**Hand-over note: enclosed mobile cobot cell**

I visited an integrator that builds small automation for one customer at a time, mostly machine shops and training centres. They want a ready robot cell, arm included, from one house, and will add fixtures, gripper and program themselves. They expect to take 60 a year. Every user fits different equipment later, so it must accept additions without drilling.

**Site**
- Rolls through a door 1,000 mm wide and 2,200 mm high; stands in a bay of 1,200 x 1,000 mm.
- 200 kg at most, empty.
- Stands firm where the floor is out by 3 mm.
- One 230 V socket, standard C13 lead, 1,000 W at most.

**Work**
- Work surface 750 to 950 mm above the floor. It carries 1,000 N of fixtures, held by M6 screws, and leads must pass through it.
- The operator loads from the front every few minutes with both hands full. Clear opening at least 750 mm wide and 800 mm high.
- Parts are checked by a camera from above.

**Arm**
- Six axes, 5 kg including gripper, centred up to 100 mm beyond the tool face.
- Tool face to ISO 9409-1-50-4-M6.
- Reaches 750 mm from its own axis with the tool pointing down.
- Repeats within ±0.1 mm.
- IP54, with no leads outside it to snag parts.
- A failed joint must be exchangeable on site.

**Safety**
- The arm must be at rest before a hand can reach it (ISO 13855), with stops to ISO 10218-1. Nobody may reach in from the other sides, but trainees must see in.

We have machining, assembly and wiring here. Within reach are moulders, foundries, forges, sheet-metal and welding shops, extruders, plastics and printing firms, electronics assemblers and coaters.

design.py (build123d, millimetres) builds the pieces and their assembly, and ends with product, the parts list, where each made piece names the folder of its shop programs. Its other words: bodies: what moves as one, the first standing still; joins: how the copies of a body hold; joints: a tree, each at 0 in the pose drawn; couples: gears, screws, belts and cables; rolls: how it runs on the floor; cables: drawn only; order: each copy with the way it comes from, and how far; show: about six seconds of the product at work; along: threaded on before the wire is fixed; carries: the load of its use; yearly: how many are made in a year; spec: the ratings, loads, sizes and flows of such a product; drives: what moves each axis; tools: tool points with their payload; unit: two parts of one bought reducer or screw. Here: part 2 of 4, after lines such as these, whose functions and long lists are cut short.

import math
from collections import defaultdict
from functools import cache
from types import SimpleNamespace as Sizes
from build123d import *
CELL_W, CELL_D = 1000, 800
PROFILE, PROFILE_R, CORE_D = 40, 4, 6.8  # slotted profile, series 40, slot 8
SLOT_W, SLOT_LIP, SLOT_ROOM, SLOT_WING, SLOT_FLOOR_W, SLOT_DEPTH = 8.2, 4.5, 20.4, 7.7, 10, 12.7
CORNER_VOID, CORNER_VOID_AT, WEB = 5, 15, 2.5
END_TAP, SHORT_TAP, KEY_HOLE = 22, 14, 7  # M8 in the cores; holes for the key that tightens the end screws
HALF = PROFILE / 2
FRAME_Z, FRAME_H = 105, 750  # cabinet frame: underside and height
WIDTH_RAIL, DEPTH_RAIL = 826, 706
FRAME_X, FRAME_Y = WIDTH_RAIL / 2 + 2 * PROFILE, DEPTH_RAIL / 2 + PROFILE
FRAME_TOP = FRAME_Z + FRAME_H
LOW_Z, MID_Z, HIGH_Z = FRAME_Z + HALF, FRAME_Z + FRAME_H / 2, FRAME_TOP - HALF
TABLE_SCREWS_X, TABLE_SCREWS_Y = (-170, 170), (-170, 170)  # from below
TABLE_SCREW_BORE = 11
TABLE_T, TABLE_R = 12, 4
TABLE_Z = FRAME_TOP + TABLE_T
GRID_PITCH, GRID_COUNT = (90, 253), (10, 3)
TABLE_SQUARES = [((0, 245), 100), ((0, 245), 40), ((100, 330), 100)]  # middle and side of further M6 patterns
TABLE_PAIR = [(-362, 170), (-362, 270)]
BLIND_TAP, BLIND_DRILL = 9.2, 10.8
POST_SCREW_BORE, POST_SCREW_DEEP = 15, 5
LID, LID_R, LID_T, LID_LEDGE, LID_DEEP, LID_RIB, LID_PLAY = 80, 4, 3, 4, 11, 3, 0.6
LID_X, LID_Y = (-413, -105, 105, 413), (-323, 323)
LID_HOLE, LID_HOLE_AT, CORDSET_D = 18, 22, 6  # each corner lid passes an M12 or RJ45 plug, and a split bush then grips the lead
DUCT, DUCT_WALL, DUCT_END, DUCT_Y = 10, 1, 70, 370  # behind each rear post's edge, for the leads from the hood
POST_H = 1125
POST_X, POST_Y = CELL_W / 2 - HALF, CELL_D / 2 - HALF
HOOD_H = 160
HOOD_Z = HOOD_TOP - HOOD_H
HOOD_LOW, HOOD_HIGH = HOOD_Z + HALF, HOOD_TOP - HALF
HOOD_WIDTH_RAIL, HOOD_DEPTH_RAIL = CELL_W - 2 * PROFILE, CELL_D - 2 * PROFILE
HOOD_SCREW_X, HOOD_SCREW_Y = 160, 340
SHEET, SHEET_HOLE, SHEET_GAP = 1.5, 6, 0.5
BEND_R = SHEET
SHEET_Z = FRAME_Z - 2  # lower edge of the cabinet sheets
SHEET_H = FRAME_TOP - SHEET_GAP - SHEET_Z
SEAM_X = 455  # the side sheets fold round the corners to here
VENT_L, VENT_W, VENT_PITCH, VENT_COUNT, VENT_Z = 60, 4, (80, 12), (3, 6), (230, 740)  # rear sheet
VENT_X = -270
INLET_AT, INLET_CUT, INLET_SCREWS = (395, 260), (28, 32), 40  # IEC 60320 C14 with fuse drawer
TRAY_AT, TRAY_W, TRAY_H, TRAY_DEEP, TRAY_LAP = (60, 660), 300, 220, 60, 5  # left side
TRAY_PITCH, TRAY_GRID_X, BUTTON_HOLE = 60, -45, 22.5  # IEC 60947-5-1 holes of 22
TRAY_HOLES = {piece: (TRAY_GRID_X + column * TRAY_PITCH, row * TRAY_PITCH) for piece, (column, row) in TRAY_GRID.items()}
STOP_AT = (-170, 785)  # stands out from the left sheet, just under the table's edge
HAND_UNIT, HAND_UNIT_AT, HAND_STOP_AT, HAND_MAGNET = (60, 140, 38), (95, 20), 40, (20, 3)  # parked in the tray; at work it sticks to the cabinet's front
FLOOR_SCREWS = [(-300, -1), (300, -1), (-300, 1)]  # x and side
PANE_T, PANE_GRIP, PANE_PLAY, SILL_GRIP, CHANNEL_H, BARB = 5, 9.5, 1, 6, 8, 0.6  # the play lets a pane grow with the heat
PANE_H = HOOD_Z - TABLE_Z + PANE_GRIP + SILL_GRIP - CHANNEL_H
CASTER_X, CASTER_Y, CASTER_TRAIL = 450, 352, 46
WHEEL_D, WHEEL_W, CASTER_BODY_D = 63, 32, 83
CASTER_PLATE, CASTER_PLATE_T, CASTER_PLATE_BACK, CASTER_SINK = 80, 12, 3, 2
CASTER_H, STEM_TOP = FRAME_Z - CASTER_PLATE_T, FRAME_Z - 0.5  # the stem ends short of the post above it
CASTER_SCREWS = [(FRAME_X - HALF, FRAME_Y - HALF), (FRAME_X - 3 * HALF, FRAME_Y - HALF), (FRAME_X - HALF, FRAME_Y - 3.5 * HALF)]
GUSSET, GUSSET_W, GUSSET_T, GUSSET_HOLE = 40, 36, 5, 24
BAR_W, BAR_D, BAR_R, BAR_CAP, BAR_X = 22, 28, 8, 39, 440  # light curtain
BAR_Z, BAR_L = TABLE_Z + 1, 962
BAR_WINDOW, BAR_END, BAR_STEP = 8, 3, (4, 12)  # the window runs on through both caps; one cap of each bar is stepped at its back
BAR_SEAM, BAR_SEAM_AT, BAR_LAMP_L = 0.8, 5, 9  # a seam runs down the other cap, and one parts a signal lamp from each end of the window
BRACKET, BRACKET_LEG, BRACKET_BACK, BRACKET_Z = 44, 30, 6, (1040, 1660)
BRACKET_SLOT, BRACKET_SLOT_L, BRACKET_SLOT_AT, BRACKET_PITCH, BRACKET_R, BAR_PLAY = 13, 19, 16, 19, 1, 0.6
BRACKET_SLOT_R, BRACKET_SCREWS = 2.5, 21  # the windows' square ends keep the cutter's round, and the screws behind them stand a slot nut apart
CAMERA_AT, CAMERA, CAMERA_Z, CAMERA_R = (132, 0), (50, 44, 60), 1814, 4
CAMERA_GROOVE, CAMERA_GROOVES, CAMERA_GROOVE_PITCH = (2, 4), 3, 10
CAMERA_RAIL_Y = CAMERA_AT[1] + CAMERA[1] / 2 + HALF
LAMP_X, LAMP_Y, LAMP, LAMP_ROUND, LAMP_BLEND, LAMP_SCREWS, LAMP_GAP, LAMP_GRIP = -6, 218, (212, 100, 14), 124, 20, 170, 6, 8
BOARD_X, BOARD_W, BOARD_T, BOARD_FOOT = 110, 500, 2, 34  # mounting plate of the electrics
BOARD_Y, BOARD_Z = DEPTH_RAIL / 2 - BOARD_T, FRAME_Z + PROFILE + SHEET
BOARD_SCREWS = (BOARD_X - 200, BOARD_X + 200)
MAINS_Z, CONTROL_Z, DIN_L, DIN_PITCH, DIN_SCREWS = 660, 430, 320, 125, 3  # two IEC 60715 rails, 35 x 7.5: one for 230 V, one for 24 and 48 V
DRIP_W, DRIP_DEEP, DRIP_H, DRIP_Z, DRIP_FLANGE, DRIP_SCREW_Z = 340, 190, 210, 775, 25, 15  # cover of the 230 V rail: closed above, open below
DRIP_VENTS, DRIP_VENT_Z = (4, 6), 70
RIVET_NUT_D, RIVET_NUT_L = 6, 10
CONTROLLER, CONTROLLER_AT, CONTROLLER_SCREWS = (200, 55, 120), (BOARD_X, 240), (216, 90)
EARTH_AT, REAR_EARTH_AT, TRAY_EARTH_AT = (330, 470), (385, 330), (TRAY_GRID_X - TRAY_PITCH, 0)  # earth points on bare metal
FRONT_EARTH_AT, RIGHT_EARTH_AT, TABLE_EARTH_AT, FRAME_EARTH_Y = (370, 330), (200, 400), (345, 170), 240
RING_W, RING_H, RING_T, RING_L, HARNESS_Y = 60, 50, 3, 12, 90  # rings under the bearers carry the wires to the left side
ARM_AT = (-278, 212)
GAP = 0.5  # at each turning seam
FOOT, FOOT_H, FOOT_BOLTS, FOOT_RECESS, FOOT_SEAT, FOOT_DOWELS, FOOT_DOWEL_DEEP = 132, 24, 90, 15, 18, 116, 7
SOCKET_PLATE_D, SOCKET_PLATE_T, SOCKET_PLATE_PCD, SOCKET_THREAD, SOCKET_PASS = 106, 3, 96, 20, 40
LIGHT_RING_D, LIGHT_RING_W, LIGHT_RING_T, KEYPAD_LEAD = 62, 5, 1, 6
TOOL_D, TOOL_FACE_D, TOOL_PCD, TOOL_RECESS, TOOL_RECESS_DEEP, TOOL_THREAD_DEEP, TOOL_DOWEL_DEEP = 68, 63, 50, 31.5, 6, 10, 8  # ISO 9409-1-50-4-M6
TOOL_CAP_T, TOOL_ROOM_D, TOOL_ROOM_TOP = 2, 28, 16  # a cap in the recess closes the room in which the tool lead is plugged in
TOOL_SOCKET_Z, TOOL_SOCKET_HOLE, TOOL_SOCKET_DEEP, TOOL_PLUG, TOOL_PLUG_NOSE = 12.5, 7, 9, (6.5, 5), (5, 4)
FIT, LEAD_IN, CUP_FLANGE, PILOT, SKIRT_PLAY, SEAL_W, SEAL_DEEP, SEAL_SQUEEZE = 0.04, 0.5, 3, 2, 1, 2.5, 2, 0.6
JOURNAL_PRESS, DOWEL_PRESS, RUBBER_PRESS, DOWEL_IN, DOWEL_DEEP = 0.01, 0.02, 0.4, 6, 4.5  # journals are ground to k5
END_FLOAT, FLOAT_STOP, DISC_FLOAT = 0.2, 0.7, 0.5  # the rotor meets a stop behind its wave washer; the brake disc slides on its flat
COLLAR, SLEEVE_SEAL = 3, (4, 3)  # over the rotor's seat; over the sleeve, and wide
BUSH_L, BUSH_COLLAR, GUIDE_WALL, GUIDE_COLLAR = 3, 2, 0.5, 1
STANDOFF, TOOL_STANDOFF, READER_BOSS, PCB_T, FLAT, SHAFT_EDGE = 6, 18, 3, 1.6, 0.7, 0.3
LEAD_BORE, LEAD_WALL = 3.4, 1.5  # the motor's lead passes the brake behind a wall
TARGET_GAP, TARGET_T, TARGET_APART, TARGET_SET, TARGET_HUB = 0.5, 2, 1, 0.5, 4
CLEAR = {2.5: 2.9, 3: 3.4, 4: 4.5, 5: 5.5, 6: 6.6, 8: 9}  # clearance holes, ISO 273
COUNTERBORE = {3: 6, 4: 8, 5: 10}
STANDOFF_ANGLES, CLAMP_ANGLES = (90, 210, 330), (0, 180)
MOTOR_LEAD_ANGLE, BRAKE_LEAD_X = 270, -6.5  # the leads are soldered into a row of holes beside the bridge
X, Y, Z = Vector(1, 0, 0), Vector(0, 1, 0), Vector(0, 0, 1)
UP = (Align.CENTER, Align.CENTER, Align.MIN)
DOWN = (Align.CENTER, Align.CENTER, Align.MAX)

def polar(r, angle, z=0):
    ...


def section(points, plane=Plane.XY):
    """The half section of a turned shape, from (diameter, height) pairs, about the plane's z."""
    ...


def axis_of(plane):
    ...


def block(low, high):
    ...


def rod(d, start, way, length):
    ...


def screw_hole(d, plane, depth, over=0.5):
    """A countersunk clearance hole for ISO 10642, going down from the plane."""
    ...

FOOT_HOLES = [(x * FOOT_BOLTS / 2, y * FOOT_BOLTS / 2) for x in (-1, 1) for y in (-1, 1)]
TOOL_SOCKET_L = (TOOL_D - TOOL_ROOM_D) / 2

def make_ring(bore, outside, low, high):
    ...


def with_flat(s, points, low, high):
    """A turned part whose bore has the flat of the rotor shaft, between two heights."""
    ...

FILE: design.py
def make_flexspline(s):
    """Round and without teeth, like the circular spline and the wave generator"""
    top, boss, wall = s.top - s.race, s.pitch_d * 0.6, 0.6
    with BuildPart() as cup:
        revolve(section([(s.pitch_d, s.pilot_z + 0.5), (s.pitch_d, top - 1), (boss, top - 1), (boss, top), (s.sleeve[0] + 2, top), (s.sleeve[0] + 2, top - 3), (boss, top - 3),
                         (boss, top - 1 - wall), (s.pitch_d - 2 * wall, top - 1 - wall), (s.pitch_d - 2 * wall, s.pilot_z + 0.5)]), Axis.Z)
    return cup.part


def make_wave_generator(s):
    """Its hub butts on the shaft's end, and holds the sleeve's seal beyond it."""
    low, d, web, hub = s.pilot_z + 0.5, s.pitch_d - 1.3, s.pilot_z + s.spline / 2 + 1, s.end_d + 6
    seat, seal_z = s.sleeve[0] + SLEEVE_SEAL[0], s.nose_z + 1
    top = seal_z + SLEEVE_SEAL[1]
    return with_flat(s, [(s.bore, low), (d, low), (d, s.nose_z), (d - 8, s.nose_z), (d - 8, web), (hub, web), (hub, top), (seat, top), (seat, seal_z), (s.bore, seal_z)], low, s.nose_z)


def lip_seal(shaft, seat, low, width):
    """A radial shaft seal, with its lip toward the grease on +z."""
    d, lip, top = seat + RUBBER_PRESS / 2, shaft - RUBBER_PRESS, low + width
    with BuildPart() as seal:
        revolve(section([(shaft + 1, low), (d, low), (d, top), (d - 1.6, top), (d - 1.6, low + 1), (shaft + 1.6, low + 1), (shaft + 1.4, top - 0.4), (lip, top - 0.8)]), Axis.Z)
    return seal.part


def make_shaft_seal(s):
    return lip_seal(s.journal, s.seal_d, s.seal_z, s.seal_w)


def make_sleeve_seal(s):
    return lip_seal(s.sleeve[0], s.sleeve[0] + SLEEVE_SEAL[0], s.nose_z + 1, SLEEVE_SEAL[1])


def make_stator(s):
    """A stack of laminations between two end windings."""
    d, bore, top = s.stator_d - FIT, s.rotor_d + 1, s.stack_z + s.stack
    with BuildPart() as stator:
        revolve(section([(d - 4, s.stator_z), (d - 4, s.stack_z), (d - 2 * SHAFT_EDGE, s.stack_z), (d, s.stack_z + SHAFT_EDGE), (d, top), (d - 3, top), (d - 4, s.stator_top),
                         (bore + 2, s.stator_top), (bore, top), (bore, s.stack_z), (bore + 2, s.stator_z)]), Axis.Z)
    return stator.part


def make_rotor(s):
    return make_ring(s.seat_d, s.rotor_d, s.stack_z, s.stack_z + s.stack)


def balls(d, width):
    """The balls, drawn as a ridge of the inner ring in a groove of the outer"""
    return [(d, width / 2 - 1), (d + 1.6, width / 2), (d, width / 2 + 1)]


def inner_ring(bore, d, width):
    with BuildPart() as ring:
        revolve(section([(bore, 0), (d, 0), *balls(d, width), (d, width), (bore, width)]), Axis.Z)
        chamfer(ring.edges().filter_by(GeomType.CIRCLE).group_by(SortBy.RADIUS)[0], SHAFT_EDGE)
    return ring.part


def outer_ring(inner_d, d, width):
    bore = inner_d + 0.1
    with BuildPart() as ring:
        revolve(section([(d, 0), (bore, 0), *balls(bore, width), (bore, width), (d, width)]), Axis.Z)
        chamfer(ring.edges().filter_by(GeomType.CIRCLE).group_by(SortBy.RADIUS)[-1], SHAFT_EDGE)
    return ring.part


def make_bearing_inner(s):
    return inner_ring(s.journal, s.inner_d, s.bearing_w)


def make_bearing_outer(s):
    return outer_ring(s.inner_d, s.bearing_d, s.bearing_w)


def make_sleeve_bearing_inner(s):
    """The sleeve slides in it, so the rotor's float doesn't load it."""
    return inner_ring(s.sleeve[0], s.sleeve[0] + 1.4, s.steady_w)


def make_sleeve_bearing_outer(s):
    return outer_ring(s.sleeve[0] + 1.4, s.steady_d, s.steady_w)


def make_wave_washer(s):
    """Pressed from a height of 2 to 1, and drawn as the room that its waves take"""
    return make_ring(s.lip_d, s.washer_d - 0.2, s.washer_z, s.thrust_z)


def make_brake(s):
    """Magnet, springs and plates of a spring-applied brake, round its disc. The motor's lead lies in a groove in its outside."""
    bore, room, disc_z = s.end_d + 5, s.chamber_d, s.rear_z - 2
    with BuildPart() as brake:
        revolve(section([(bore, s.rear_z), (s.brake_d, s.rear_z), (s.brake_d, s.brake_z), (bore, s.brake_z), (bore, disc_z - 2.1), (room, disc_z - 2.1), (room, disc_z + 0.1), (bore, disc_z + 0.1)]), Axis.Z)
        add([rod(CLEAR[2.5], polar(s.pcb.pcd / 2, a, s.brake_z), Z, s.brake_l) for a in STANDOFF_ANGLES], mode=Mode.SUBTRACT)
        with BuildSketch(Plane.XY.offset(s.brake_z)):
            SlotCenterPoint(polar(s.brake_d / 2, MOTOR_LEAD_ANGLE), polar(s.lead_r, MOTOR_LEAD_ANGLE), LEAD_BORE)
        extrude(amount=s.brake_l, mode=Mode.SUBTRACT)
    return brake.part


def make_brake_disc(s):
    """Drawn released. Its hub is shorter than the room on the shaft, so the springs can push it onto the plate."""
    hub, d, disc_z, low, high = s.end_d + 4, s.chamber_d - 2, s.rear_z - 2, s.hub_z + TARGET_SET + DISC_FLOAT, s.rear_z + 1 - DISC_FLOAT
    return with_flat(s, [(0, high), (hub, high), (hub, disc_z), (d, disc_z), (d, disc_z - 2), (hub, disc_z - 2), (hub, low), (0, low)], low, high)


# The two targets of an inductive encoder carry copper patterns and no magnets, so each is read only by the coils under it.
def make_motor_encoder(s):
    """The outer target, on a cap over the shaft's end. The cap holds the sleeve's bearing against a shoulder."""
    hub, (d, inner), face, web = s.end_d + 4, s.targets, s.reader_z + TARGET_GAP, s.brake_z - 1
    seat, shoulder, lip, room = s.steady_d - JOURNAL_PRESS, s.steady_z + s.steady_w, s.steady_d - 1, inner + 2 * TARGET_APART
    return with_flat(s, [(lip, s.hub_z), (hub, s.hub_z), (hub, web), (d, web), (d, face), (room, face), (room, s.steady_z), (seat + 2 * SHAFT_EDGE, s.steady_z), (seat, s.steady_z + SHAFT_EDGE),
                         (seat, shoulder), (lip, shoulder)], s.tail_z - TARGET_SET, s.hub_z)


def make_output_encoder(s):
    """The inner target, right beside the sleeve's bearing; its hub reaches into the reader."""
    bore, d, face = s.sleeve[0], s.targets[1], s.reader_z + TARGET_GAP
    top, low = face + TARGET_T, s.sleeve_z
    with BuildPart() as target:
        revolve(section([(bore + 2 * SHAFT_EDGE, top), (d, top), (d, face), (bore + 3, face), (bore + 3, low), (bore, low), (bore, top - SHAFT_EDGE)]), Axis.Z)
    return target.part


def make_encoder_reader(s):
    """Coils and a read head for each target on one plate, whose three ears are clamped between the standoffs and the driver board; it plugs into the board's underside."""
    ear, ears = 5, [polar(s.pcb.pcd / 2, a) for a in STANDOFF_ANGLES]
    with BuildPart() as reader:
        with BuildSketch(Plane.XY.offset(s.reader_z)):
            Circle(s.targets[0] / 2 + 0.5)
            with PolarLocations(s.pcb.pcd / 4, len(ears), STANDOFF_ANGLES[0]):
                Rectangle(s.pcb.pcd / 2, ear - 1)
            Circle(s.sleeve[0] / 2 + 2.5, mode=Mode.SUBTRACT)
        extrude(amount=-PCB_T)
        add([rod(ear, p + Z * s.board_z, Z, READER_BOSS + PCB_T) for p in ears])
        add([rod(2.7, p + Z * s.board_z, Z, READER_BOSS + PCB_T) for p in ears], mode=Mode.SUBTRACT)
    return reader.part


def make_standoff(length, stud, deep):
    with BuildPart() as standoff:
        with BuildSketch():
            RegularPolygon(4 / 2, 6, major_radius=False)
        extrude(amount=length)
        Cylinder(2.5 / 2, stud, align=DOWN)
        with Locations((0, 0, length)):
            Hole(2.5 / 2, deep)
    return standoff.part


def make_seam_seal(s):
    """A face seal: its lip bears on the driven link."""
    d, out, lip = s.od + 0.6, s.od + 2 * SEAL_W, SEAL_DEEP + GAP + SEAL_SQUEEZE
    with BuildPart() as seal:
        revolve(section([(d, 0), (out + RUBBER_PRESS, 0), (out + RUBBER_PRESS, 1), (out - 2, 1.2), (out - 0.2, lip), (out - 1.4, lip), (d, 1.2)]), Axis.Z)
    return seal.part


def split_bush(hole, bore, length):
    """Its hole squeezes it onto the wires; the collar lies on z = 0."""
    d, collar = hole + RUBBER_PRESS, hole + 2.5
    with BuildPart() as bush:
        revolve(section([(bore, -length), (d - 2 * LEAD_IN, -length), (d, LEAD_IN - length), (d, 0), (collar, 0), (collar, BUSH_COLLAR), (bore, BUSH_COLLAR)]), Axis.Z)
    return bush.part


def make_cable_bush(s):
    """The only grip on a joint's wires: it sits in their board, and keeps twist and pull off their terminals."""
    return split_bush(s.pcb.hole, s.pcb.bundle, BUSH_L)


def make_wire_guide(s):
    """A smooth liner, 1 or more wider than the bundle: the wires turn and slide in it, so their twist runs on to the next plug. The collar lies on z = 0."""
    d, bore, collar = s.pcb.hole + FIT, s.pcb.hole - 2 * GUIDE_WALL, s.pcb.hole + 2.5
    with BuildPart() as guide:
        revolve(section([(bore, -BUSH_L), (d - SHAFT_EDGE, -BUSH_L), (d, SHAFT_EDGE - BUSH_L), (d, 0), (collar, 0), (collar, GUIDE_COLLAR), (bore, GUIDE_COLLAR)]), Axis.Z)
        fillet(guide.faces().sort_by(Axis.Z)[-1].inner_wires()[0].edges(), GUIDE_COLLAR)
    return guide.part


def make_keypad():
    """Teach button on a plate, inside the ring light."""
    with BuildPart() as pad:
        Cylinder(LIGHT_RING_D / 2 - LIGHT_RING_W, LIGHT_RING_T, align=UP)
        Cylinder(9, LIGHT_RING_T + 1, align=UP)
        fillet(pad.edges().sort_by(Axis.Z)[-1], 0.8)
    return pad.part


def make_socket(thread, flange, length, nose):
    """A round panel socket: thread toward -z, flange and nose above."""
    with BuildPart() as socket:
        revolve(section([(0, -length), (thread, -length), (thread, 0), (flange, 0), (flange, 2), (thread, 2), (thread, nose), (thread - 2, nose), (thread - 2, 2), (0, 2)]), Axis.Z)
    return socket.part


def make_tool_socket():
    """It has no wires of its own: its tail reaches to the flange's room, and ends in a keyed header."""
    (nose, deep), tail = TOOL_PLUG_NOSE, TOOL_SOCKET_HOLE - 0.4
    with BuildPart() as socket:
        add(make_socket(8, 10, 6, 7))
        Cylinder(tail / 2, TOOL_SOCKET_L, align=DOWN)
        with BuildSketch(Plane.XY.offset(-TOOL_SOCKET_L)):
            add(keyed(nose))
        extrude(amount=deep, mode=Mode.SUBTRACT)
    return socket.part


def keyed(d):
    with BuildSketch() as outline:
        Circle(d / 2)
        with Locations((d / 2 - FLAT, 0)):
            Rectangle(d, d, align=(Align.MIN, Align.CENTER), mode=Mode.SUBTRACT)
    return outline.sketch


def make_tool_plug():
    """Crimped to the tool lead; its nose, toward +z, is a push fit in the socket's header."""
    (d, length), (nose, deep) = TOOL_PLUG, TOOL_PLUG_NOSE
    with BuildPart() as body:
        Cylinder(d / 2, length, align=DOWN)
        extrude(keyed(nose + FIT), amount=deep - LEAD_IN, dir=Z)
        chamfer(body.faces().sort_by(Axis.Z)[-1].edges(), SHAFT_EDGE)
    return body.part


def make_flange_cap():
    """Its face is the floor of the standard's recess."""
    with BuildPart() as cap:
        with Locations((0, 0, TOOL_RECESS_DEEP)):
            Cylinder((TOOL_RECESS + RUBBER_PRESS) / 2, TOOL_CAP_T, align=UP)
        chamfer(cap.edges().sort_by(Axis.Z)[-1], LEAD_IN)
    return cap.part


# ---------------------------------------------------------------- frame
def slot_points():
    """One slot of the profile, in the face y = HALF, from +x to -x."""
    half = [(SLOT_W / 2, HALF), (SLOT_W / 2, HALF - SLOT_LIP), (SLOT_ROOM / 2, HALF - SLOT_LIP), (SLOT_ROOM / 2, HALF - SLOT_WING), (SLOT_FLOOR_W / 2, HALF - SLOT_DEPTH)]
    return half + [(-x, y) for x, y in reversed(half)]


def profile_cores(cells):
    return [((k - (cells - 1) / 2) * PROFILE, 0) for k in range(cells)]


@cache
def profile_section(cells):
    """Slotted profile, 40 x 40 or 80 x 40."""
    end = (cells - 1) * HALF
    with BuildSketch() as outline:
        RectangleRounded(cells * PROFILE, PROFILE, PROFILE_R)
        slots = [Location((x, 0), turn) for x, _ in profile_cores(cells) for turn in (0, 180)] + [Location((-end, 0), 90), Location((end, 0), -90)]
        with Locations(*slots):
            Polygon(*slot_points(), align=None, mode=Mode.SUBTRACT)
        with Locations(*profile_cores(cells)):
            Circle(CORE_D / 2, mode=Mode.SUBTRACT)
        with GridLocations(2 * (end + CORNER_VOID_AT), 2 * CORNER_VOID_AT, 2, 2):
            RectangleRounded(CORNER_VOID, CORNER_VOID, 1, mode=Mode.SUBTRACT)
        if cells == 2:
            quarter = [(SLOT_DEPTH, SLOT_FLOOR_W / 2), (SLOT_WING - 0.5, SLOT_ROOM / 2 + 0.5), (SLOT_WING - 0.5, HALF - WEB)]
            half = [(x, -y) for x, y in reversed(quarter)] + quarter
            Polygon(*half, *((-x, -y) for x, y in half), align=None, mode=Mode.SUBTRACT)
    return outline.sketch


def cut_profile(length, cells=1, taps=(END_TAP, END_TAP), holes=()):
    """A length along z with its cores tapped M8. holes: (diameter, start, way, depth) across it."""
    with BuildPart() as bar:
        extrude(profile_section(cells), amount=length, dir=Z)
        for x, y in profile_cores(cells):
            for z, way, depth in ((0, Z, taps[0]), (length, -Z, taps[1])):
                if depth:
                    add(rod(8, (x, y, z), way, depth), mode=Mode.SUBTRACT)
        for hole in holes:
            add(rod(*hole), mode=Mode.SUBTRACT)
    return bar.part


def key_holes(cells, heights):
    across = [(KEY_HOLE, (x, -HALF, z), Y, PROFILE) for z in heights for x, _ in profile_cores(cells)]
    return across + [(KEY_HOLE, (-cells * HALF, 0, z), X, cells * PROFILE) for z in heights]


def cross_rail_holes(length, places):
    """For the key of the end screws of rails that meet this one from the side."""
    return [(KEY_HOLE, (-HALF, 0, length / 2 + p), X, PROFILE) for p in places]


def table_screw_holes(length, places):
    return [hole for p in places for start in [(0, -HALF, length / 2 + p)] for hole in ((TABLE_SCREW_BORE, start, Y, SLOT_LIP + 1), (CLEAR[6], start, Y, PROFILE))]


CABINET_POST_TAPS, UPPER_POST_TAPS = (SHORT_TAP, 0), (END_TAP, SHORT_TAP)
CABINET_POST_HOLES = key_holes(2, (HALF, FRAME_H - HALF))
UPPER_POST_HOLES = key_holes(1, (HOOD_LOW - TABLE_Z, HOOD_HIGH - TABLE_Z))
BEARER_X = {side: ARM_AT[0] + side * (FOOT_BOLTS / 2 + HALF) for side in (-1, 1)}  # under the arm's bolts
WIDTH_RAIL_HOLES = table_screw_holes(WIDTH_RAIL, TABLE_SCREWS_X) + cross_rail_holes(WIDTH_RAIL, [x + core for x in BEARER_X.values() for core, _ in profile_cores(2)])
DEPTH_RAIL_HOLES = table_screw_holes(DEPTH_RAIL, TABLE_SCREWS_Y)
HOOD_RAIL_HOLES = cross_rail_holes(HOOD_DEPTH_RAIL, (CAMERA_RAIL_Y, LAMP_Y))


def make_cabinet_post():
    return cut_profile(FRAME_H, 2, CABINET_POST_TAPS, CABINET_POST_HOLES)


def make_upper_post():
    return cut_profile(POST_H, 1, UPPER_POST_TAPS, UPPER_POST_HOLES)


def make_width_rail():
    return cut_profile(WIDTH_RAIL)


def make_depth_rail():
    return cut_profile(DEPTH_RAIL)


def make_table_width_rail():
    return cut_profile(WIDTH_RAIL, holes=WIDTH_RAIL_HOLES)


def make_table_depth_rail():
    return cut_profile(DEPTH_RAIL, holes=DEPTH_RAIL_HOLES)


def make_bearer():
    return cut_profile(DEPTH_RAIL, 2)


def make_hood_width_rail():
    return cut_profile(HOOD_WIDTH_RAIL)


def make_hood_depth_rail():
    return cut_profile(HOOD_DEPTH_RAIL, holes=HOOD_RAIL_HOLES)


CASTER_PLATE_HOLES = [(x - CASTER_X, y - CASTER_Y) for x, y in CASTER_SCREWS]
CASTER_PLATE_SIZE = (CASTER_PLATE, CASTER_PLATE + HALF)
CASTER_PLATE_AT = (FRAME_X - CASTER_PLATE_BACK - CASTER_PLATE / 2 - CASTER_X, FRAME_Y - CASTER_PLATE_BACK - CASTER_PLATE_SIZE[1] / 2 - CASTER_Y)


def make_caster_plate():
    """Lies about the caster's swivel axis, which is tapped M12."""
    with BuildPart() as plate:
        with BuildSketch():
            with Locations(CASTER_PLATE_AT):
                RectangleRounded(*CASTER_PLATE_SIZE, PROFILE_R)
            Circle(12 / 2, mode=Mode.SUBTRACT)
        extrude(amount=CASTER_PLATE_T)
        add([screw_hole(8, Plane((x, y, CASTER_SINK), z_dir=-Z), CASTER_PLATE_T, CASTER_SINK + 0.5) for x, y in CASTER_PLATE_HOLES], mode=Mode.SUBTRACT)
    return plate.part


def make_mirrored_caster_plate():
    return mirror(make_caster_plate(), Plane.YZ)


# ---------------------------------------------------------------- table
CORNERS = [(x, y) for y in (-1, 1) for x in (-1, 1)]
LIDS = [(x, y) for y in LID_Y for x in LID_X]
ARM_BOLTS = [(ARM_AT[0] + x, ARM_AT[1] + y) for x, y in FOOT_HOLES]
ARM_DOWELS = [(ARM_AT[0] + side * FOOT_DOWELS / 2, ARM_AT[1]) for side in (-1, 1)]
GRID = [((i - (GRID_COUNT[0] - 1) / 2) * GRID_PITCH[0], (k - (GRID_COUNT[1] - 1) / 2) * GRID_PITCH[1]) for k in range(GRID_COUNT[1]) for i in range(GRID_COUNT[0])]
GRID_HOLES = [p for p in GRID if min(math.dist(p, bolt) for bolt in ARM_BOLTS) > 12]
PATTERN_HOLES = [(cx + x * side / 2, cy + y * side / 2) for (cx, cy), side in TABLE_SQUARES for x, y in CORNERS] + TABLE_PAIR
TABLE_SCREWS = [(x, side * (FRAME_Y - HALF)) for side in (-1, 1) for x in TABLE_SCREWS_X] + [(side * (FRAME_X - HALF), y) for side in (-1, 1) for y in TABLE_SCREWS_Y]


def make_table():
    """Underside on z = 0."""
    with BuildPart() as table:
        with BuildSketch():
            RectangleRounded(CELL_W, CELL_D, TABLE_R)
            with Locations(*LIDS):
                RectangleRounded(LID - 2 * LID_LEDGE, LID - 2 * LID_LEDGE, LID_R, mode=Mode.SUBTRACT)
            for d, places in ((6, GRID_HOLES + PATTERN_HOLES), (6 - DOWEL_PRESS, ARM_DOWELS), (CLEAR[8], ARM_BOLTS + [(x * POST_X, y * POST_Y) for x, y in CORNERS]), (SOCKET_PASS, [ARM_AT])):
                with Locations(*places):
                    Circle(d / 2, mode=Mode.SUBTRACT)
        extrude(amount=TABLE_T)
        with BuildSketch(Plane.XY.offset(TABLE_T)):
            with Locations(*LIDS):
                RectangleRounded(LID, LID, LID_R)
        extrude(amount=-LID_T, mode=Mode.SUBTRACT)
        with GridLocations(2 * POST_X, 2 * POST_Y, 2, 2):
            Cylinder(POST_SCREW_BORE / 2, POST_SCREW_DEEP, align=UP, mode=Mode.SUBTRACT)
        with Locations(*TABLE_SCREWS, TABLE_EARTH_AT):
            Cylinder(6 / 2, BLIND_TAP, align=UP, mode=Mode.SUBTRACT)
            Cylinder(5 / 2, BLIND_DRILL, align=UP, mode=Mode.SUBTRACT)
    return table.part


def make_lid():
    """Closes a cable opening of the table; its top is z = 0."""
    skirt = LID - 2 * LID_LEDGE - LID_PLAY
    pocket = (skirt - 4 * LID_RIB) / 3
    with BuildPart() as lid:
        with BuildSketch():
            RectangleRounded(LID - LID_PLAY, LID - LID_PLAY, LID_R)
        extrude(amount=-LID_T)
        with BuildSketch():
            RectangleRounded(skirt, skirt, LID_R)
            with GridLocations(pocket + LID_RIB, pocket + LID_RIB, 3, 3):  # ribs
                RectangleRounded(pocket, pocket, 2, mode=Mode.SUBTRACT)
        extrude(amount=-LID_DEEP)
        chamfer(lid.faces().sort_by(Axis.Z)[0].outer_wire().edges(), LEAD_IN)
    return lid.part


def make_corner_lid():
    """One corner is solid, for the lead's bush."""
    near, far = LID / 8, LID / 2 - LID_LEDGE - LID_RIB + LID_PLAY
    with BuildPart() as lid:
        add(make_lid())
        add(block((near, near, -LID_DEEP), (far, far, 0)))
        with Locations((LID_HOLE_AT, LID_HOLE_AT)):
            Hole(LID_HOLE / 2)
    return lid.part


# ---------------------------------------------------------------- sheets and panes; each lies in x and y, with its outside up
POST_SLOT_X, SIDE_SLOT_Y = FRAME_X - 3 * HALF, FRAME_Y - HALF
SHEET_MID = SHEET_Z + SHEET_H / 2
HOOD_MID = HOOD_Z + (HOOD_H + SHEET) / 2


def eight_holes(half):
    return [(x, z - SHEET_MID) for z in (LOW_Z, MID_Z, HIGH_Z) for x in (-half, 0, half) if x or z != MID_Z]


FRONT_HOLES, SIDE_HOLES = eight_holes(POST_SLOT_X), eight_holes(SIDE_SLOT_Y)
HOOD_FRONT_HOLES = [(x, z - HOOD_MID) for x in (-POST_X, POST_X) for z in (HOOD_LOW, HOOD_HIGH)] + [(x, HOOD_LOW - HOOD_MID) for x in (-HOOD_SCREW_X, HOOD_SCREW_X)]
HOOD_SIDE_HOLES = [(y, z - HOOD_MID) for y in (-HOOD_SCREW_Y, HOOD_SCREW_Y) for z in (HOOD_LOW, HOOD_HIGH)] + [(0, HOOD_LOW - HOOD_MID)]
FLOOR_HOLES = [(x, side * SIDE_SLOT_Y) for x, side in FLOOR_SCREWS] + [(x, SIDE_SLOT_Y) for x in BOARD_SCREWS]
BOARD_H = FRAME_TOP - 5 - BOARD_Z
CONTROLLER_HOLES = [(CONTROLLER_AT[0] + x * CONTROLLER_SCREWS[0] / 2, CONTROLLER_AT[1] + z * CONTROLLER_SCREWS[1] / 2) for x, z in CORNERS]
DIN_HOLES = [(BOARD_X + (k - (DIN_SCREWS - 1) / 2) * DIN_PITCH, z) for z in (MAINS_Z, CONTROL_Z) for k in range(DIN_SCREWS)]
DRIP_HOLES = [(x, DRIP_Z + DRIP_SCREW_Z) for x, _ in DIN_HOLES[:DIN_SCREWS]]
RIVET_NUTS = CONTROLLER_HOLES + DIN_HOLES + DRIP_HOLES


def outline_with_holes(width, height, holes, d=SHEET_HOLE, radius=1):
    with BuildSketch() as flat:
        RectangleRounded(width, height, radius)
        with Locations(*holes):
            Circle(d / 2, mode=Mode.SUBTRACT)
    return flat.sketch


def flat_sheet(flat, thickness=SHEET):
    with BuildPart() as sheet:
        extrude(flat, amount=thickness, dir=Z)
    return sheet.part


def make_cabinet_front():
    return flat_sheet(outline_with_holes(2 * (SEAM_X - SHEET_GAP), SHEET_H, FRONT_HOLES))


def make_cabinet_rear():
    """Seen from behind, so that its x runs against the cell's."""
    inlet = (-INLET_AT[0], INLET_AT[1] - SHEET_MID)
    with BuildSketch() as flat:
        add(outline_with_holes(2 * (SEAM_X - SHEET_GAP), SHEET_H, FRONT_HOLES))
        with Locations(*((-VENT_X, z - SHEET_MID) for z in VENT_Z)):
            with GridLocations(*VENT_PITCH, *VENT_COUNT):
                SlotOverall(VENT_L, VENT_W, mode=Mode.SUBTRACT)
        with Locations((-REAR_EARTH_AT[0], REAR_EARTH_AT[1] - SHEET_MID)):
            Circle(CLEAR[5] / 2, mode=Mode.SUBTRACT)
        with Locations(inlet):
            RectangleRounded(*INLET_CUT, 1, mode=Mode.SUBTRACT)
            with GridLocations(1, INLET_SCREWS, 1, 2):
                Circle(CLEAR[3] / 2, mode=Mode.SUBTRACT)
    return flat_sheet(flat.sketch)

def bent_section(points, thickness=SHEET):
    """The section of a bent strip whose inside runs through the points, turning left; the inner radius is one thickness."""
    points = [Vector(p) for p in points]
    ways = [(b - a).normalized().cross(Z) for a, b in zip(points, points[1:])]
    outside = [p + shift * thickness for p, shift in zip(points, [ways[0], *(a + b for a, b in zip(ways, ways[1:])), ways[-1]])]
    with BuildSketch() as strip:
        Polygon(*outside, *reversed(points), align=None)
        for corners, radius in ((points[1:-1], thickness), (outside[1:-1], 2 * thickness)):
            fillet([v for v in strip.vertices() if any((Vector(v) - c).length < 0.01 for c in corners)], radius)
    return strip.sketch


def side_openings(window):
    with BuildSketch() as openings:
        with Locations(*SIDE_HOLES):
            Circle(SHEET_HOLE / 2)
        if window:
            with Locations((-TRAY_AT[0], TRAY_AT[1] - SHEET_MID)):
                RectangleRounded(TRAY_W - 2 * TRAY_LAP, TRAY_H - 2 * TRAY_LAP, 5)
            with Locations((-STOP_AT[0], STOP_AT[1] - SHEET_MID)):
                Circle(BUTTON_HOLE / 2)
    return openings.sketch


def side_sheet(window):
    fold = FRAME_X - SEAM_X
    with BuildPart() as side:
        with BuildSketch(Plane.XZ):
            add(bent_section([(FRAME_Y, -fold), (FRAME_Y, 0), (-FRAME_Y, 0), (-FRAME_Y, -fold)]))
        extrude(amount=SHEET_H / 2, both=True)
        extrude(side_openings(window), amount=SHEET, dir=Z, mode=Mode.SUBTRACT)
    return side.part


def make_right_side():
    return side_sheet(False)


def make_left_side():
    return side_sheet(True)


def make_switch_tray():
    """A folded box behind the left side's window; its floor's inside is z = 0."""
    w, h = TRAY_W / 2, TRAY_H / 2
    with BuildPart() as tray:
        for plane, half, reach in ((Plane.XZ, w, h), (Plane.YZ, h, w)):
            with BuildSketch(plane):
                add(bent_section([(-half, TRAY_DEEP), (-half, 0), (half, 0), (half, TRAY_DEEP)]))
            extrude(amount=reach - BEND_R - SHEET, both=True)
        with Locations(*TRAY_HOLES.values()):
            Hole(BUTTON_HOLE / 2)
        with Locations(TRAY_EARTH_AT):
            Hole(CLEAR[5] / 2)
    return tray.part


def make_hood_front():
    return flat_sheet(outline_with_holes(CELL_W + 2 * SHEET, HOOD_H + SHEET, HOOD_FRONT_HOLES))


def make_hood_side():
    return flat_sheet(outline_with_holes(CELL_D - SHEET_GAP, HOOD_H + SHEET, HOOD_SIDE_HOLES))


def make_roof():
    return flat_sheet(outline_with_holes(CELL_W - SHEET_GAP, CELL_D - SHEET_GAP, [(x * POST_X, y * POST_Y) for x, y in CORNERS], CLEAR[8]))


def make_floor():
    with BuildSketch() as flat:
        add(outline_with_holes(2 * FRAME_X - 4, 2 * FRAME_Y - 4, FLOOR_HOLES))
        with GridLocations(2 * FRAME_X, 2 * FRAME_Y, 2, 2):
            RectangleRounded(4 * PROFILE + 2, 2 * PROFILE + 2, 1, mode=Mode.SUBTRACT)
    return flat_sheet(flat.sketch)


def make_mounting_plate():
    """Upright in x and z with its front on y = 0; its foot points to the rear."""
    with BuildPart() as plate:
        with BuildSketch(Plane.YZ):
            add(bent_section([(BOARD_T, BOARD_H), (BOARD_T, BOARD_T), (BOARD_FOOT, BOARD_T)], BOARD_T))
        extrude(amount=BOARD_W / 2, both=True)
        for d, places in ((SHEET_HOLE, [(x, HIGH_Z) for x in BOARD_SCREWS]), (RIVET_NUT_D, RIVET_NUTS), (CLEAR[5], [EARTH_AT])):
            add([rod(d, (x - BOARD_X, 0, z - BOARD_Z), Y, BOARD_T) for x, z in places], mode=Mode.SUBTRACT)
        add([rod(SHEET_HOLE, (x - BOARD_X, SIDE_SLOT_Y - BOARD_Y, 0), Z, BOARD_T) for x in BOARD_SCREWS], mode=Mode.SUBTRACT)
    return plate.part


def make_drip_cover():
    """Keeps what falls through the table, and hands, off the 230 V units. The roof's underside is z = 0, and a flange lies against the mounting plate on y = 0."""
    w, corner = DRIP_W / 2, BEND_R + SHEET
    with BuildPart() as cover:
        with BuildSketch(Plane.YZ):
            add(bent_section([(-DRIP_DEEP / 2, 0), (-DRIP_DEEP, 0), (-DRIP_DEEP, -DRIP_H)]))
            add(bent_section([(-DRIP_DEEP / 2, SHEET), (-SHEET, SHEET), (-SHEET, DRIP_FLANGE)]))
        extrude(amount=w - corner, both=True)
        with BuildSketch(Plane.XZ.offset(corner + SHEET)):
            add(bent_section([(w, -DRIP_H), (w, 0), (-w, 0), (-w, -DRIP_H)]))
        extrude(amount=DRIP_DEEP - 2 * corner - SHEET)
        with BuildSketch(Plane.XZ.offset(DRIP_DEEP)):
            with Locations((0, -DRIP_VENT_Z)):
                with GridLocations(*VENT_PITCH, *DRIP_VENTS):
                    SlotOverall(VENT_L, VENT_W)
        extrude(amount=SHEET, mode=Mode.SUBTRACT)
        add([rod(CLEAR[4], (x - BOARD_X, 0, DRIP_SCREW_Z), -Y, SHEET) for x, _ in DRIP_HOLES], mode=Mode.SUBTRACT)
    return cover.part


def pane(opening):
    with BuildPart() as sheet:
        Box(opening + 2 * PANE_GRIP, PANE_H, PANE_T, align=UP)
    return sheet.part


def make_side_pane():
    return pane(HOOD_DEPTH_RAIL)


def make_rear_pane():
    return pane(HOOD_WIDTH_RAIL)


def make_curtain_bracket():
    """Its back lies on z = 0 against the post; x runs along the bar, and the windows are in the leg on -y."""
    with BuildPart() as bracket:
        Box(BRACKET, BRACKET, BRACKET_LEG, align=UP)
        fillet(bracket.edges().filter_by(Axis.Z), BRACKET_R)
        with Locations((0, 0, BRACKET_BACK)):
            Box(BRACKET, BAR_D + BAR_PLAY, BRACKET_LEG, align=UP, mode=Mode.SUBTRACT)
        with BuildSketch(Plane.XZ):
            with Locations((0, BRACKET_SLOT_AT)):
                with GridLocations(BRACKET_PITCH, 1, 2, 1):
                    SlotOverall(BRACKET_SLOT_L, BRACKET_SLOT, rotation=90)
                    RectangleRounded(BRACKET_SLOT, BRACKET_SLOT_L / 2, BRACKET_SLOT_R, align=(Align.CENTER, Align.MAX))
                    Rectangle(BRACKET_SLOT, BRACKET_SLOT_R, align=(Align.CENTER, Align.MAX))
        extrude(amount=BRACKET, mode=Mode.SUBTRACT)
        with GridLocations(BRACKET_SCREWS, 1, 2, 1):
            Hole(CLEAR[5] / 2)
        add(rod(6, (0, BRACKET / 2, POST_X - HALF - BAR_X), -Y, BRACKET / 2), mode=Mode.SUBTRACT)  # M6 for the set screw
    return bracket.part


# ---------------------------------------------------------------- bought pieces of the cell
HEADS = {"ISO4762": {2.5: (4.5, 2.5, 2), 3: (5.5, 3, 2.5), 4: (7, 4, 3), 5: (8.5, 5, 4), 6: (10, 6, 5), 8: (13, 8, 6)},
         "ISO7380": {3: (5.7, 1.65, 2), 4: (7.6, 2.2, 2.5), 5: (9.5, 2.75, 3), 6: (10.5, 3.3, 4), 8: (14, 4.4, 5)},
         "ISO10642": {3: (6.72, 1.86, 2), 8: (17.92, 4.96, 5)}, "ISO4026": {6: (6, 0, 3)}}  # head, its height, key


def make_screw(standard, d, length):
    head, high, key = HEADS[standard][d]
    top = high if standard in ("ISO4762", "ISO7380") else 0
    crown = {"ISO4762": [(d, 0), (head, 0), (head, high)], "ISO7380": [(d, 0), (head, 0), (head, 0.15 * high), (0.8 * head, 0.62 * high), (0.42 * head, high)],
             "ISO10642": [(d, -high), (head, 0)], "ISO4026": [(d, 0)]}[standard]
    with BuildPart() as screw:
        revolve(section([(0, -length), (0.8 * d, -length), (d, 0.1 * d - length), *crown, (0, top)]), Axis.Z)
        with BuildSketch(Plane.XY.offset(top)):
            RegularPolygon(key / 2, 6, major_radius=False)
        extrude(amount=-0.4 * d, mode=Mode.SUBTRACT)
    return screw.part


def make_nut(d, flats, high):
    with BuildPart() as nut:
        with BuildSketch():
            RegularPolygon(flats / 2, 6, major_radius=False)
            Circle(d / 2, mode=Mode.SUBTRACT)
        extrude(amount=high)
    return nut.part


def make_dowel(d, length):
    with BuildPart() as dowel:
        Cylinder(d / 2, length, align=UP)
        chamfer(dowel.edges().filter_by(GeomType.CIRCLE), 0.1 * d)
    return dowel.part


NUT_TOP, NUT_BOTTOM, NUT_L, NUT_BALL, NUT_BALL_AT = -2, -10, 20, 5, 7


def make_slot_nut(d):
    """For slot 8: z = 0 is the profile's face, and the slot runs along x. A sprung ball bears on the slot's floor, so it stays where it is pushed."""
    half = [(SLOT_W / 2 - 0.2, NUT_TOP), (SLOT_W / 2 - 0.2, -SLOT_LIP), (7, -SLOT_LIP), (7, -8), (5, NUT_BOTTOM)]
    with BuildPart() as nut:
        with BuildSketch(Plane.YZ):
            Polygon(*((-y, z) for y, z in half), *reversed(half), align=None)
        extrude(amount=NUT_L / 2, both=True)
        with Locations((NUT_BALL_AT, 0, NUT_BALL / 2 - SLOT_DEPTH)):
            Sphere(NUT_BALL / 2)
        Hole(d / 2)
    return nut.part


def make_gusset():
    """A die-cast angle with two ribs; its legs lie on z = 0 and x = 0."""
    with BuildPart() as gusset:
        with BuildSketch(Plane.XZ):
            Polygon((0, 0), (GUSSET, 0), (GUSSET, GUSSET_T), (GUSSET_T, GUSSET), (0, GUSSET), align=None)
        extrude(amount=GUSSET_W / 2, both=True)
        add(block((GUSSET_T, 3 - GUSSET_W / 2, GUSSET_T), (GUSSET, GUSSET_W / 2 - 3, GUSSET)), mode=Mode.SUBTRACT)
        add([rod(CLEAR[8], X * GUSSET_HOLE, Z, GUSSET_T), rod(CLEAR[8], Z * GUSSET_HOLE, X, GUSSET_T)], mode=Mode.SUBTRACT)
    return gusset.part


def make_channel(length, sill=False):
    """Soft glazing channel along z, open toward +y. In a slot its barbs slide in behind the slot's lips, and a thin rib under the pane's edge takes up the play."""
    catch = CHANNEL_H - SLOT_LIP
    foot = [(SLOT_W / 2, 0)] if sill else [(SLOT_W / 2 - 0.5, CHANNEL_H - SLOT_DEPTH), (SLOT_W / 2 - 0.5, 0), (SLOT_W / 2 + 2 * BARB, catch), (SLOT_W / 2, catch)]
    wall, edge = PANE_T / 2 + 0.2, CHANNEL_H - (SILL_GRIP if sill else PANE_GRIP)
    floor = [(wall, edge)] if sill else [(wall, edge - PANE_PLAY), (0.6, edge - PANE_PLAY), (0.3, edge)]
    half = [*foot, (SLOT_W / 2, CHANNEL_H), (PANE_T / 2, CHANNEL_H), (PANE_T / 2, CHANNEL_H - 2), (wall, CHANNEL_H - 2), *floor]
    with BuildPart() as channel:
        with BuildSketch():
            Polygon(*half, *((-x, y) for x, y in reversed(half)), align=None)
        extrude(amount=length)
    return channel.part


CASTER_TOP, PAD_Z, CAGE_Z, KNOB_Z, FOOT_TRAVEL = CASTER_H - 3, 14, (22, 54), (64, 80), 18
COLLAR_Z = KNOB_Z[0] - 3
PAD_FLAT = CASTER_TRAIL - WHEEL_D / 2 - 2  # the pad's flat passes the wheel


def make_caster_stem():
    """Bearing plate and M12 stem; the floor is z = 0 in all pieces of a caster."""
    with BuildPart() as stem:
        revolve(section([(0, CASTER_TOP + 1), (12.5, CASTER_TOP + 1), (12.5, CASTER_TOP - 6), (40, CASTER_TOP - 6), (40, CASTER_TOP), (60, CASTER_TOP), (60, CASTER_H), (12, CASTER_H), (12, STEM_TOP), (0, STEM_TOP)]), Axis.Z)
    return stem.part


def make_caster_fork():
    """A cage round the levelling foot, with the wheel's fork toward -y."""
    axle, (low, high) = (-CASTER_TRAIL, WHEEL_D / 2), CAGE_Z
    with BuildPart() as fork:
        revolve(section([(0, 30), (56, 30), (56, low), (CASTER_BODY_D - 8, low), (CASTER_BODY_D, low + 4), (CASTER_BODY_D, high), (CASTER_BODY_D - 8, high), (CASTER_BODY_D - 8, 38),
                         (28, 38), (28, KNOB_Z[0]), (0, KNOB_Z[0])]), Axis.Z)
        with BuildSketch(Plane.YZ):
            with BuildLine():
                Polyline((-56, 66), (axle[0] - 12, axle[1] - 4), (axle[0] - 6, axle[1] - 11), (axle[0] + 8, axle[1] - 11), (-20, 34), (-20, KNOB_Z[1] + 0.5), (30, KNOB_Z[1] + 0.5), (30, CASTER_TOP - 0.2), (-36, CASTER_TOP - 0.2))
                ThreePointArc((-36, CASTER_TOP - 0.2), (-48, 79), (-56, 66))
            make_face()
        extrude(amount=25, both=True)
        add(rod(64, Z * (KNOB_Z[1] + 0.5), Z, CASTER_TOP - KNOB_Z[1] - 0.7))
        add(rod(20, (-30, *axle), X, 60))
        add(rod(WHEEL_D + 4, (-WHEEL_W / 2 - 0.5, *axle), X, WHEEL_W + 1), mode=Mode.SUBTRACT)
        add(rod(10, (-30, *axle), X, 60))
        add([rod(66.4, Z * KNOB_Z[0], Z, KNOB_Z[1] - KNOB_Z[0] + 0.5), rod(40.1, Z * (CASTER_TOP - 6), Z, 7), rod(12.1, Z * 29, Z, CASTER_TOP - 29), rod(16.2, Z * (COLLAR_Z - FOOT_TRAVEL), Z, FOOT_TRAVEL + 4)], mode=Mode.SUBTRACT)
    return fork.part


def make_caster_wheel():
    with BuildPart() as wheel:
        plane = Plane((0, -CASTER_TRAIL, WHEEL_D / 2), Y, X)
        half = [(10.1, WHEEL_W / 2), (22, WHEEL_W / 2), (24, WHEEL_W / 2 - 3), (46, WHEEL_W / 2 - 3), (48, WHEEL_W / 2), (WHEEL_D, WHEEL_W / 2)]
        revolve(section(half + [(d, -z) for d, z in reversed(half)], plane), axis_of(plane))
        fillet(wheel.edges().filter_by(GeomType.CIRCLE).group_by(SortBy.RADIUS)[-1], 2.5)
    return wheel.part


def make_caster_knob():
    """The thumb wheel that winds the foot down."""
    with BuildPart() as knob:
        with BuildSketch(Plane.XY.offset(KNOB_Z[0])):
            Circle(33)
            with PolarLocations(36, 10, 18):
                Circle(7, mode=Mode.SUBTRACT)
            Circle(12 / 2, mode=Mode.SUBTRACT)
        extrude(amount=KNOB_Z[1] - KNOB_Z[0])
    return knob.part


def make_caster_foot():
    """Pad and spindle, which slide without turning; a collar ends their travel."""
    with BuildPart() as foot:
        revolve(section([(0, PAD_Z), (36, PAD_Z), (38, PAD_Z + 2), (38, PAD_Z + 10), (12, PAD_Z + 14), (12, COLLAR_Z), (16, COLLAR_Z), (16, KNOB_Z[0]), (12, KNOB_Z[0]), (12, CASTER_TOP), (0, CASTER_TOP)]), Axis.Z)
        split(bisect_by=Plane.XZ.offset(PAD_FLAT), keep=Keep.BOTTOM)
    return foot.part


def bar_length(length, window_from=0):
    """A length of the light curtain's section; it looks toward +x."""
    with BuildPart() as bar:
        with BuildSketch():
            RectangleRounded(BAR_W, BAR_D, BAR_R)
        extrude(amount=length)
        add(block((BAR_W / 2 - 1, -BAR_WINDOW / 2, window_from), (BAR_W, BAR_WINDOW / 2, length)), mode=Mode.SUBTRACT)
    return bar.part


def make_curtain_bar():
    return bar_length(BAR_L - 2 * BAR_CAP)


def make_curtain_window():
    with BuildPart() as window:
        add(block((BAR_W / 2 - 1, -BAR_WINDOW / 2, BAR_END), (BAR_W / 2, BAR_WINDOW / 2, BAR_L - BAR_END)))
        with Locations(*((BAR_W / 2, 0, z) for z in (BAR_END + BAR_LAMP_L, BAR_L - BAR_END - BAR_LAMP_L))):
            Box(BAR_SEAM, BAR_WINDOW, BAR_SEAM, mode=Mode.SUBTRACT)
    return window.part


def make_curtain_cap():
    """The bar's end is z = 0."""
    with BuildPart() as cap:
        add(bar_length(BAR_CAP, BAR_END))
        with Locations(*((BAR_SEAM_AT - BAR_W / 2, side * BAR_D / 2) for side in (-1, 1))):
            Box(BAR_SEAM, 4 * BAR_SEAM, BAR_CAP, align=UP, mode=Mode.SUBTRACT)
    return cap.part


def make_stepped_curtain_cap():
    with BuildPart() as cap:
        add(bar_length(BAR_CAP, BAR_END))
        add(block((-BAR_W / 2, -BAR_D, 0), (BAR_STEP[0] - BAR_W / 2, BAR_D, BAR_STEP[1])), mode=Mode.SUBTRACT)
    return cap.part


def make_camera():
    """Lens down, on z = 0, with cooling grooves in both sides; its back lies against the rail on +y."""
    w, d, h = CAMERA
    with BuildPart() as camera:
        Box(w, d, h, align=UP)
        fillet(camera.edges().filter_by(Axis.Y).group_by(Axis.Z)[0], CAMERA_R - 1)
        with BuildSketch():
            RectangleRounded(w, d, CAMERA_R)
            with GridLocations(w - CAMERA_GROOVE[0], CAMERA_GROOVE_PITCH, 2, CAMERA_GROOVES):
                Rectangle(*CAMERA_GROOVE, mode=Mode.SUBTRACT)
        extrude(amount=h, mode=Mode.INTERSECT)
        revolve(section([(0, -6), (10, -6), (10, -4), (d - 2, -1), (d - 2, 0), (0, 0)]), Axis.Z)
        add([rod(CLEAR[5], (x, -d / 2, HOOD_LOW - CAMERA_Z), Y, d) for x in (-14, 14)], mode=Mode.SUBTRACT)
    return camera.part


def make_lamp():
    """Its plate's top is z = 0; the round middle rises to the rail."""
    with BuildPart() as lamp:
        with BuildSketch() as plan:
            RectangleRounded(LAMP[0], LAMP[1], 4)
            Circle(LAMP_ROUND / 2)
            fillet(plan.vertices().filter_by(lambda v: abs(math.hypot(v.X, v.Y) - LAMP_ROUND / 2) < 0.01), LAMP_BLEND)
        extrude(amount=-LAMP[2])
        Cylinder(LAMP_ROUND / 2 - 2, LAMP_GAP, align=UP)
        with Locations((0, 0, -LAMP[2])):
            Cylinder(LAMP[1] / 2, 1, align=UP, mode=Mode.SUBTRACT)
        with Locations(Plane((0, 0, -LAMP[2]), X, -Z)):
            with GridLocations(LAMP_SCREWS, 1, 2, 1):
                CounterBoreHole(CLEAR[5] / 2, COUNTERBORE[5] / 2, LAMP[2] - LAMP_GRIP)
    return lamp.part


DUCT_L = HOOD_Z - TABLE_Z - 2 * DUCT_END


def make_cable_duct():
    """Its snap-on cover is drawn in one with it"""
    with BuildPart() as duct:
        with BuildSketch():
            RectangleRounded(DUCT, DUCT, DUCT_WALL)
            Rectangle(DUCT - 2 * DUCT_WALL, DUCT - 2 * DUCT_WALL, mode=Mode.SUBTRACT)
        extrude(amount=DUCT_L)
    return duct.part


def make_din_rail():
    """IEC 60715, 35 x 7.5, along x, with its back on z = 0."""
    half = [(13.5, 0), (13.5, 6.5), (17.5, 6.5), (17.5, 7.5), (12.5, 7.5), (12.5, 1)]
    with BuildPart() as rail:
        with BuildSketch(Plane.YZ):
            Polygon(*half, *((-y, z) for y, z in reversed(half)), align=None)
        extrude(amount=DIN_L / 2, both=True)
        with GridLocations(DIN_PITCH, 1, DIN_SCREWS, 1):
            Hole(CLEAR[4] / 2)
    return rail.part


def make_din_unit(width, height, depth, poles):
    """A unit whose hooks clip behind the rail's lips; terminal screws lie on its two shoulders."""
    with BuildPart() as unit:
        with BuildSketch(Plane.YZ):
            hook = [(16.5, 7.5), (16.5, 24), (17.5, 24), (17.5, 6.5), (17.5 - BARB, 6.5), (17.8, 4), (19, 4), (19, 24), (20.5, 24), (20.5, 4)]
            half = [*hook, (height / 2, 4), (height / 2, depth - 12), (height / 2 - 14, depth - 12), (height / 2 - 14, depth)]
            Polygon(*half, *((-y, z) for y, z in reversed(half)), align=None)
        extrude(amount=width / 2, both=True)
        with Locations((0, 0, depth - 12)):
            with GridLocations(width / poles, height - 14, poles, 2):
                Hole(2, 4)
    return unit.part


def make_controller():
    """Its back is z = 0, with a flange at each end."""
    w, d, h = CONTROLLER
    with BuildPart() as box:
        Box(w, h, d, align=UP)
        fillet(box.edges().filter_by(Axis.Z), 3)
        with Locations((0, 0, d)):
            with GridLocations(12, 1, 15, 1):
                Box(6, h - 30, 4, align=DOWN, mode=Mode.SUBTRACT)
        Box(CONTROLLER_SCREWS[0] + 16, h - 10, 3, align=UP)
        with GridLocations(*CONTROLLER_SCREWS, 2, 2):
            Hole(CLEAR[4] / 2)
    return box.part


def make_operator(head, high):
    """A 22 mm panel operator: the panel's face is z = 0, and the contact block lies behind its thread."""
    with BuildPart() as operator:
        revolve(section([(0, -40), (20, -40), (20, -12), (22, -12), (22, 0), (30, 0), (30, 8), (0.6 * head, 8), (0.6 * head, high - 10), (head, high - 9), (head, high - 3), (0.7 * head, high), (0, high)]), Axis.Z)
    return operator.part


def make_panel_socket():
    """A feed-through for a hole of 22, as deep as an operator."""
    return make_socket(22, 29, 40, 10)


def make_hand_unit():
    """Its back is z = 0, with pockets for two magnets: a start button on the face, and the enabling switch in the side."""
    w, h, d = HAND_UNIT
    with BuildPart() as unit:
        Box(w, h, d, align=UP)
        fillet(unit.edges().filter_by(Axis.Z), 10)
        with Locations((0, -HAND_STOP_AT / 2, d)):
            Cylinder(11, 3, align=UP)
        with Locations((w / 2, -HAND_STOP_AT / 2, d / 2)):
            Box(10, 50, 18)
        with GridLocations(0, 2 * HAND_STOP_AT, 1, 2):
            Cylinder((HAND_MAGNET[0] + FIT) / 2, HAND_MAGNET[1], align=UP, mode=Mode.SUBTRACT)
    return unit.part


def make_magnet():
    with BuildPart() as disc:
        Cylinder(HAND_MAGNET[0] / 2, HAND_MAGNET[1], align=UP)
    return disc.part


def make_hand_stop():
    with BuildPart() as knob:
        revolve(section([(0, 0), (22, 0), (22, 10), (40, 11), (40, 17), (28, 20), (0, 20)]), Axis.Z)
    return knob.part


def make_inlet():
    """IEC 60320 C14: the flange lies on z = 0."""
    with BuildPart() as inlet:
        with BuildSketch():
            RectangleRounded(INLET_CUT[0] + 4, INLET_SCREWS + 10, 4)
            with GridLocations(1, INLET_SCREWS, 1, 2):
                Circle(CLEAR[3] / 2, mode=Mode.SUBTRACT)
        extrude(amount=2)
        with BuildSketch():
            RectangleRounded(INLET_CUT[0] - 0.6, INLET_CUT[1] - 0.6, 2)
        extrude(amount=-24)
        with Locations((0, 4, 2)):
            Box(24.5, 16.5, 16, align=DOWN, mode=Mode.SUBTRACT)
            with Locations((-7, -2, -16), (7, -2, -16), (0, 2, -16)):
                Box(2, 4, 13, align=UP)
    return inlet.part


def make_earth_lug(d):
    with BuildPart() as lug:
        with BuildSketch():
            Circle(6)
            Rectangle(6, 20, align=(Align.CENTER, Align.MIN))
            Circle((d + 0.3) / 2, mode=Mode.SUBTRACT)
        extrude(amount=1)
    return lug.part


def make_weld_stud():
    """Its flange melts a little into the sheet's face, z = 0."""
    with BuildPart() as stud:
        revolve(section([(0, -FIT), (12, -FIT), (12, 1), (5, 1), (5, 10.5), (4, 11), (0, 11)]), Axis.Z)
    return stud.part


def make_rivet_nut():
    """Its head is flush with z = 0; the bulge that setting raises behind the sheet is left off"""
    return make_ring(4, RIVET_NUT_D + FIT, -RIVET_NUT_L, 0)


def make_cable_ring():
    """Hangs under z = 0, open along y; the gap lets wires in, and the key to its screw."""
    with BuildPart() as ring:
        with BuildSketch(Plane.XZ):
            with Locations((0, -RING_H / 2)):
                RectangleRounded(RING_W, RING_H, 2 * RING_T)
                RectangleRounded(RING_W - 2 * RING_T, RING_H - 2 * RING_T, RING_T, mode=Mode.SUBTRACT)
            with Locations((0, -RING_H)):
                Rectangle(10, 4 * RING_T, mode=Mode.SUBTRACT)
        extrude(amount=RING_L / 2, both=True)
        add(rod(CLEAR[5], (0, 0, 0), -Z, RING_T), mode=Mode.SUBTRACT)
    return ring.part


# ---------------------------------------------------------------- where each copy goes, and in which order
PLACES, BODIES, JOINS, CABLES = defaultdict(list), defaultdict(list, frame=[]), [], []
BEND = 3.05  # a cable's bends, in diameters


def place(piece, where, body="frame"):
    """Adds a copy of a piece to a body, and gives its name."""
    PLACES[piece].append(where)
    BODIES[body].append(name := f"{piece}-{len(PLACES[piece])}")
    return name


def at(origin, z_dir=Z, x_dir=None):
    return Plane(origin=origin, x_dir=x_dir, z_dir=z_dir).location


def point(where, p=(0, 0, 0)):
    return (where * Pos(Vector(p))).position


def heading(where, way=Z):
    return point(where, way) - point(where)


def xyz(v):
    return [round(c, 5) for c in v]


def put(copies, way=None, travel=0):
    step = {"put": [copies] if isinstance(copies, str) else list(copies)}
    return step if way is None else {**step, "from": xyz(way), "travel": travel}


def put_along(copies, *moves):
    """A way in of several straight moves, given from the place outward."""
    return {**put(copies), "path": [xyz(move) for move in moves]}


def group(name, steps, way=None, travel=0):
    """Builds a group aside, then puts it in."""
    return [{"group": name, "steps": steps}, put("@" + name, way, travel)]


def join(how, *pairs):
    JOINS.extend([a, b, how] for a, b in pairs)


def cable(d, finish, way):
    """A cable along (body, corner) pairs, with each corner rounded to a little over three diameters."""
    points, radius, through = [Vector(p) for _, p in way], BEND * d, []
    for k, (body, _) in enumerate(way):
        before, after = (points[k] - points[k - 1] if k else None), (points[k + 1] - points[k] if k + 1 < len(way) else None)
        turn = math.radians(before.get_angle(after)) if before and after else 0
        if turn < 0.01:
            through.append([body, xyz(points[k]), xyz((after or before).normalized())])
            continue
        for leg, side in ((before.normalized(), -1), (after.normalized(), 1)):
            p = points[k] + leg * (side * radius * math.tan(turn / 2))
            if (p - Vector(through[-1][1])).length > 1.5:
                through.append([body, xyz(p), xyz(leg)])
    CABLES.append({"d": d, "finish": finish, "through": through})


# Profiles. Each is loaded with its slot nuts and end screws before it goes into the frame.
# A nut whose place is over a key hole waits 30 aside, and is pushed there once the end screw behind it is tight.
BARS = {}


def profile(key, piece, start, along, length, x_dir, cells=1, end_screws=True):
    where = at(start, along, x_dir)
    bar = BARS[key] = Sizes(name=place(piece, where), where=where, along=along, length=length, cells=cells, nuts=[], ends=[], extra=[])
    for z, way in ((-SLOT_LIP, -along), (length + SLOT_LIP, along)) if end_screws else ():
        bar.ends.append(put([place("End screw", at(point(where, (x, y, z)), way)) for x, y in profile_cores(cells)], way, 25))


def loaded(key, way=None, travel=0):
    bar = BARS[key]
    return group(key, [put(bar.name), *([put(bar.nuts, bar.along, bar.length + NUT_L)] if bar.nuts else []), *bar.ends, *bar.extra], way, travel)


def slot_nut(d, p, normal, late=None):
    """A nut in the slot under a point of a profile's face."""
    for bar in BARS.values():
        q = point(bar.where.inverse(), Vector(p) - normal)
        if abs(q.X) < bar.cells * HALF and abs(q.Y) < HALF and 0 < q.Z < bar.length:
            (bar.nuts if late is None else late).append(place(f"Slot nut M{d}", at(p, normal, bar.along)))


def slot_screws(points, normal, grip, screw="Sheet screw", d=5):
    """Screws through `grip` of metal into slot nuts; gives the step that puts them."""
    for p in points:
        slot_nut(d, p, normal)
    return put([place(screw, at(Vector(p) + normal * grip, normal)) for p in points], normal, grip + 15)


def sheet(piece, origin, normal, holes):
    """An upright sheet and its screws."""
    where = at(origin, normal, Z.cross(normal))
    return [put(place(piece, where), normal, 60), slot_screws([point(where, p) for p in holes], normal, SHEET)]


SIDES = {-1: "left", 1: "right"}
ENDS = {-1: "front", 1: "rear"}
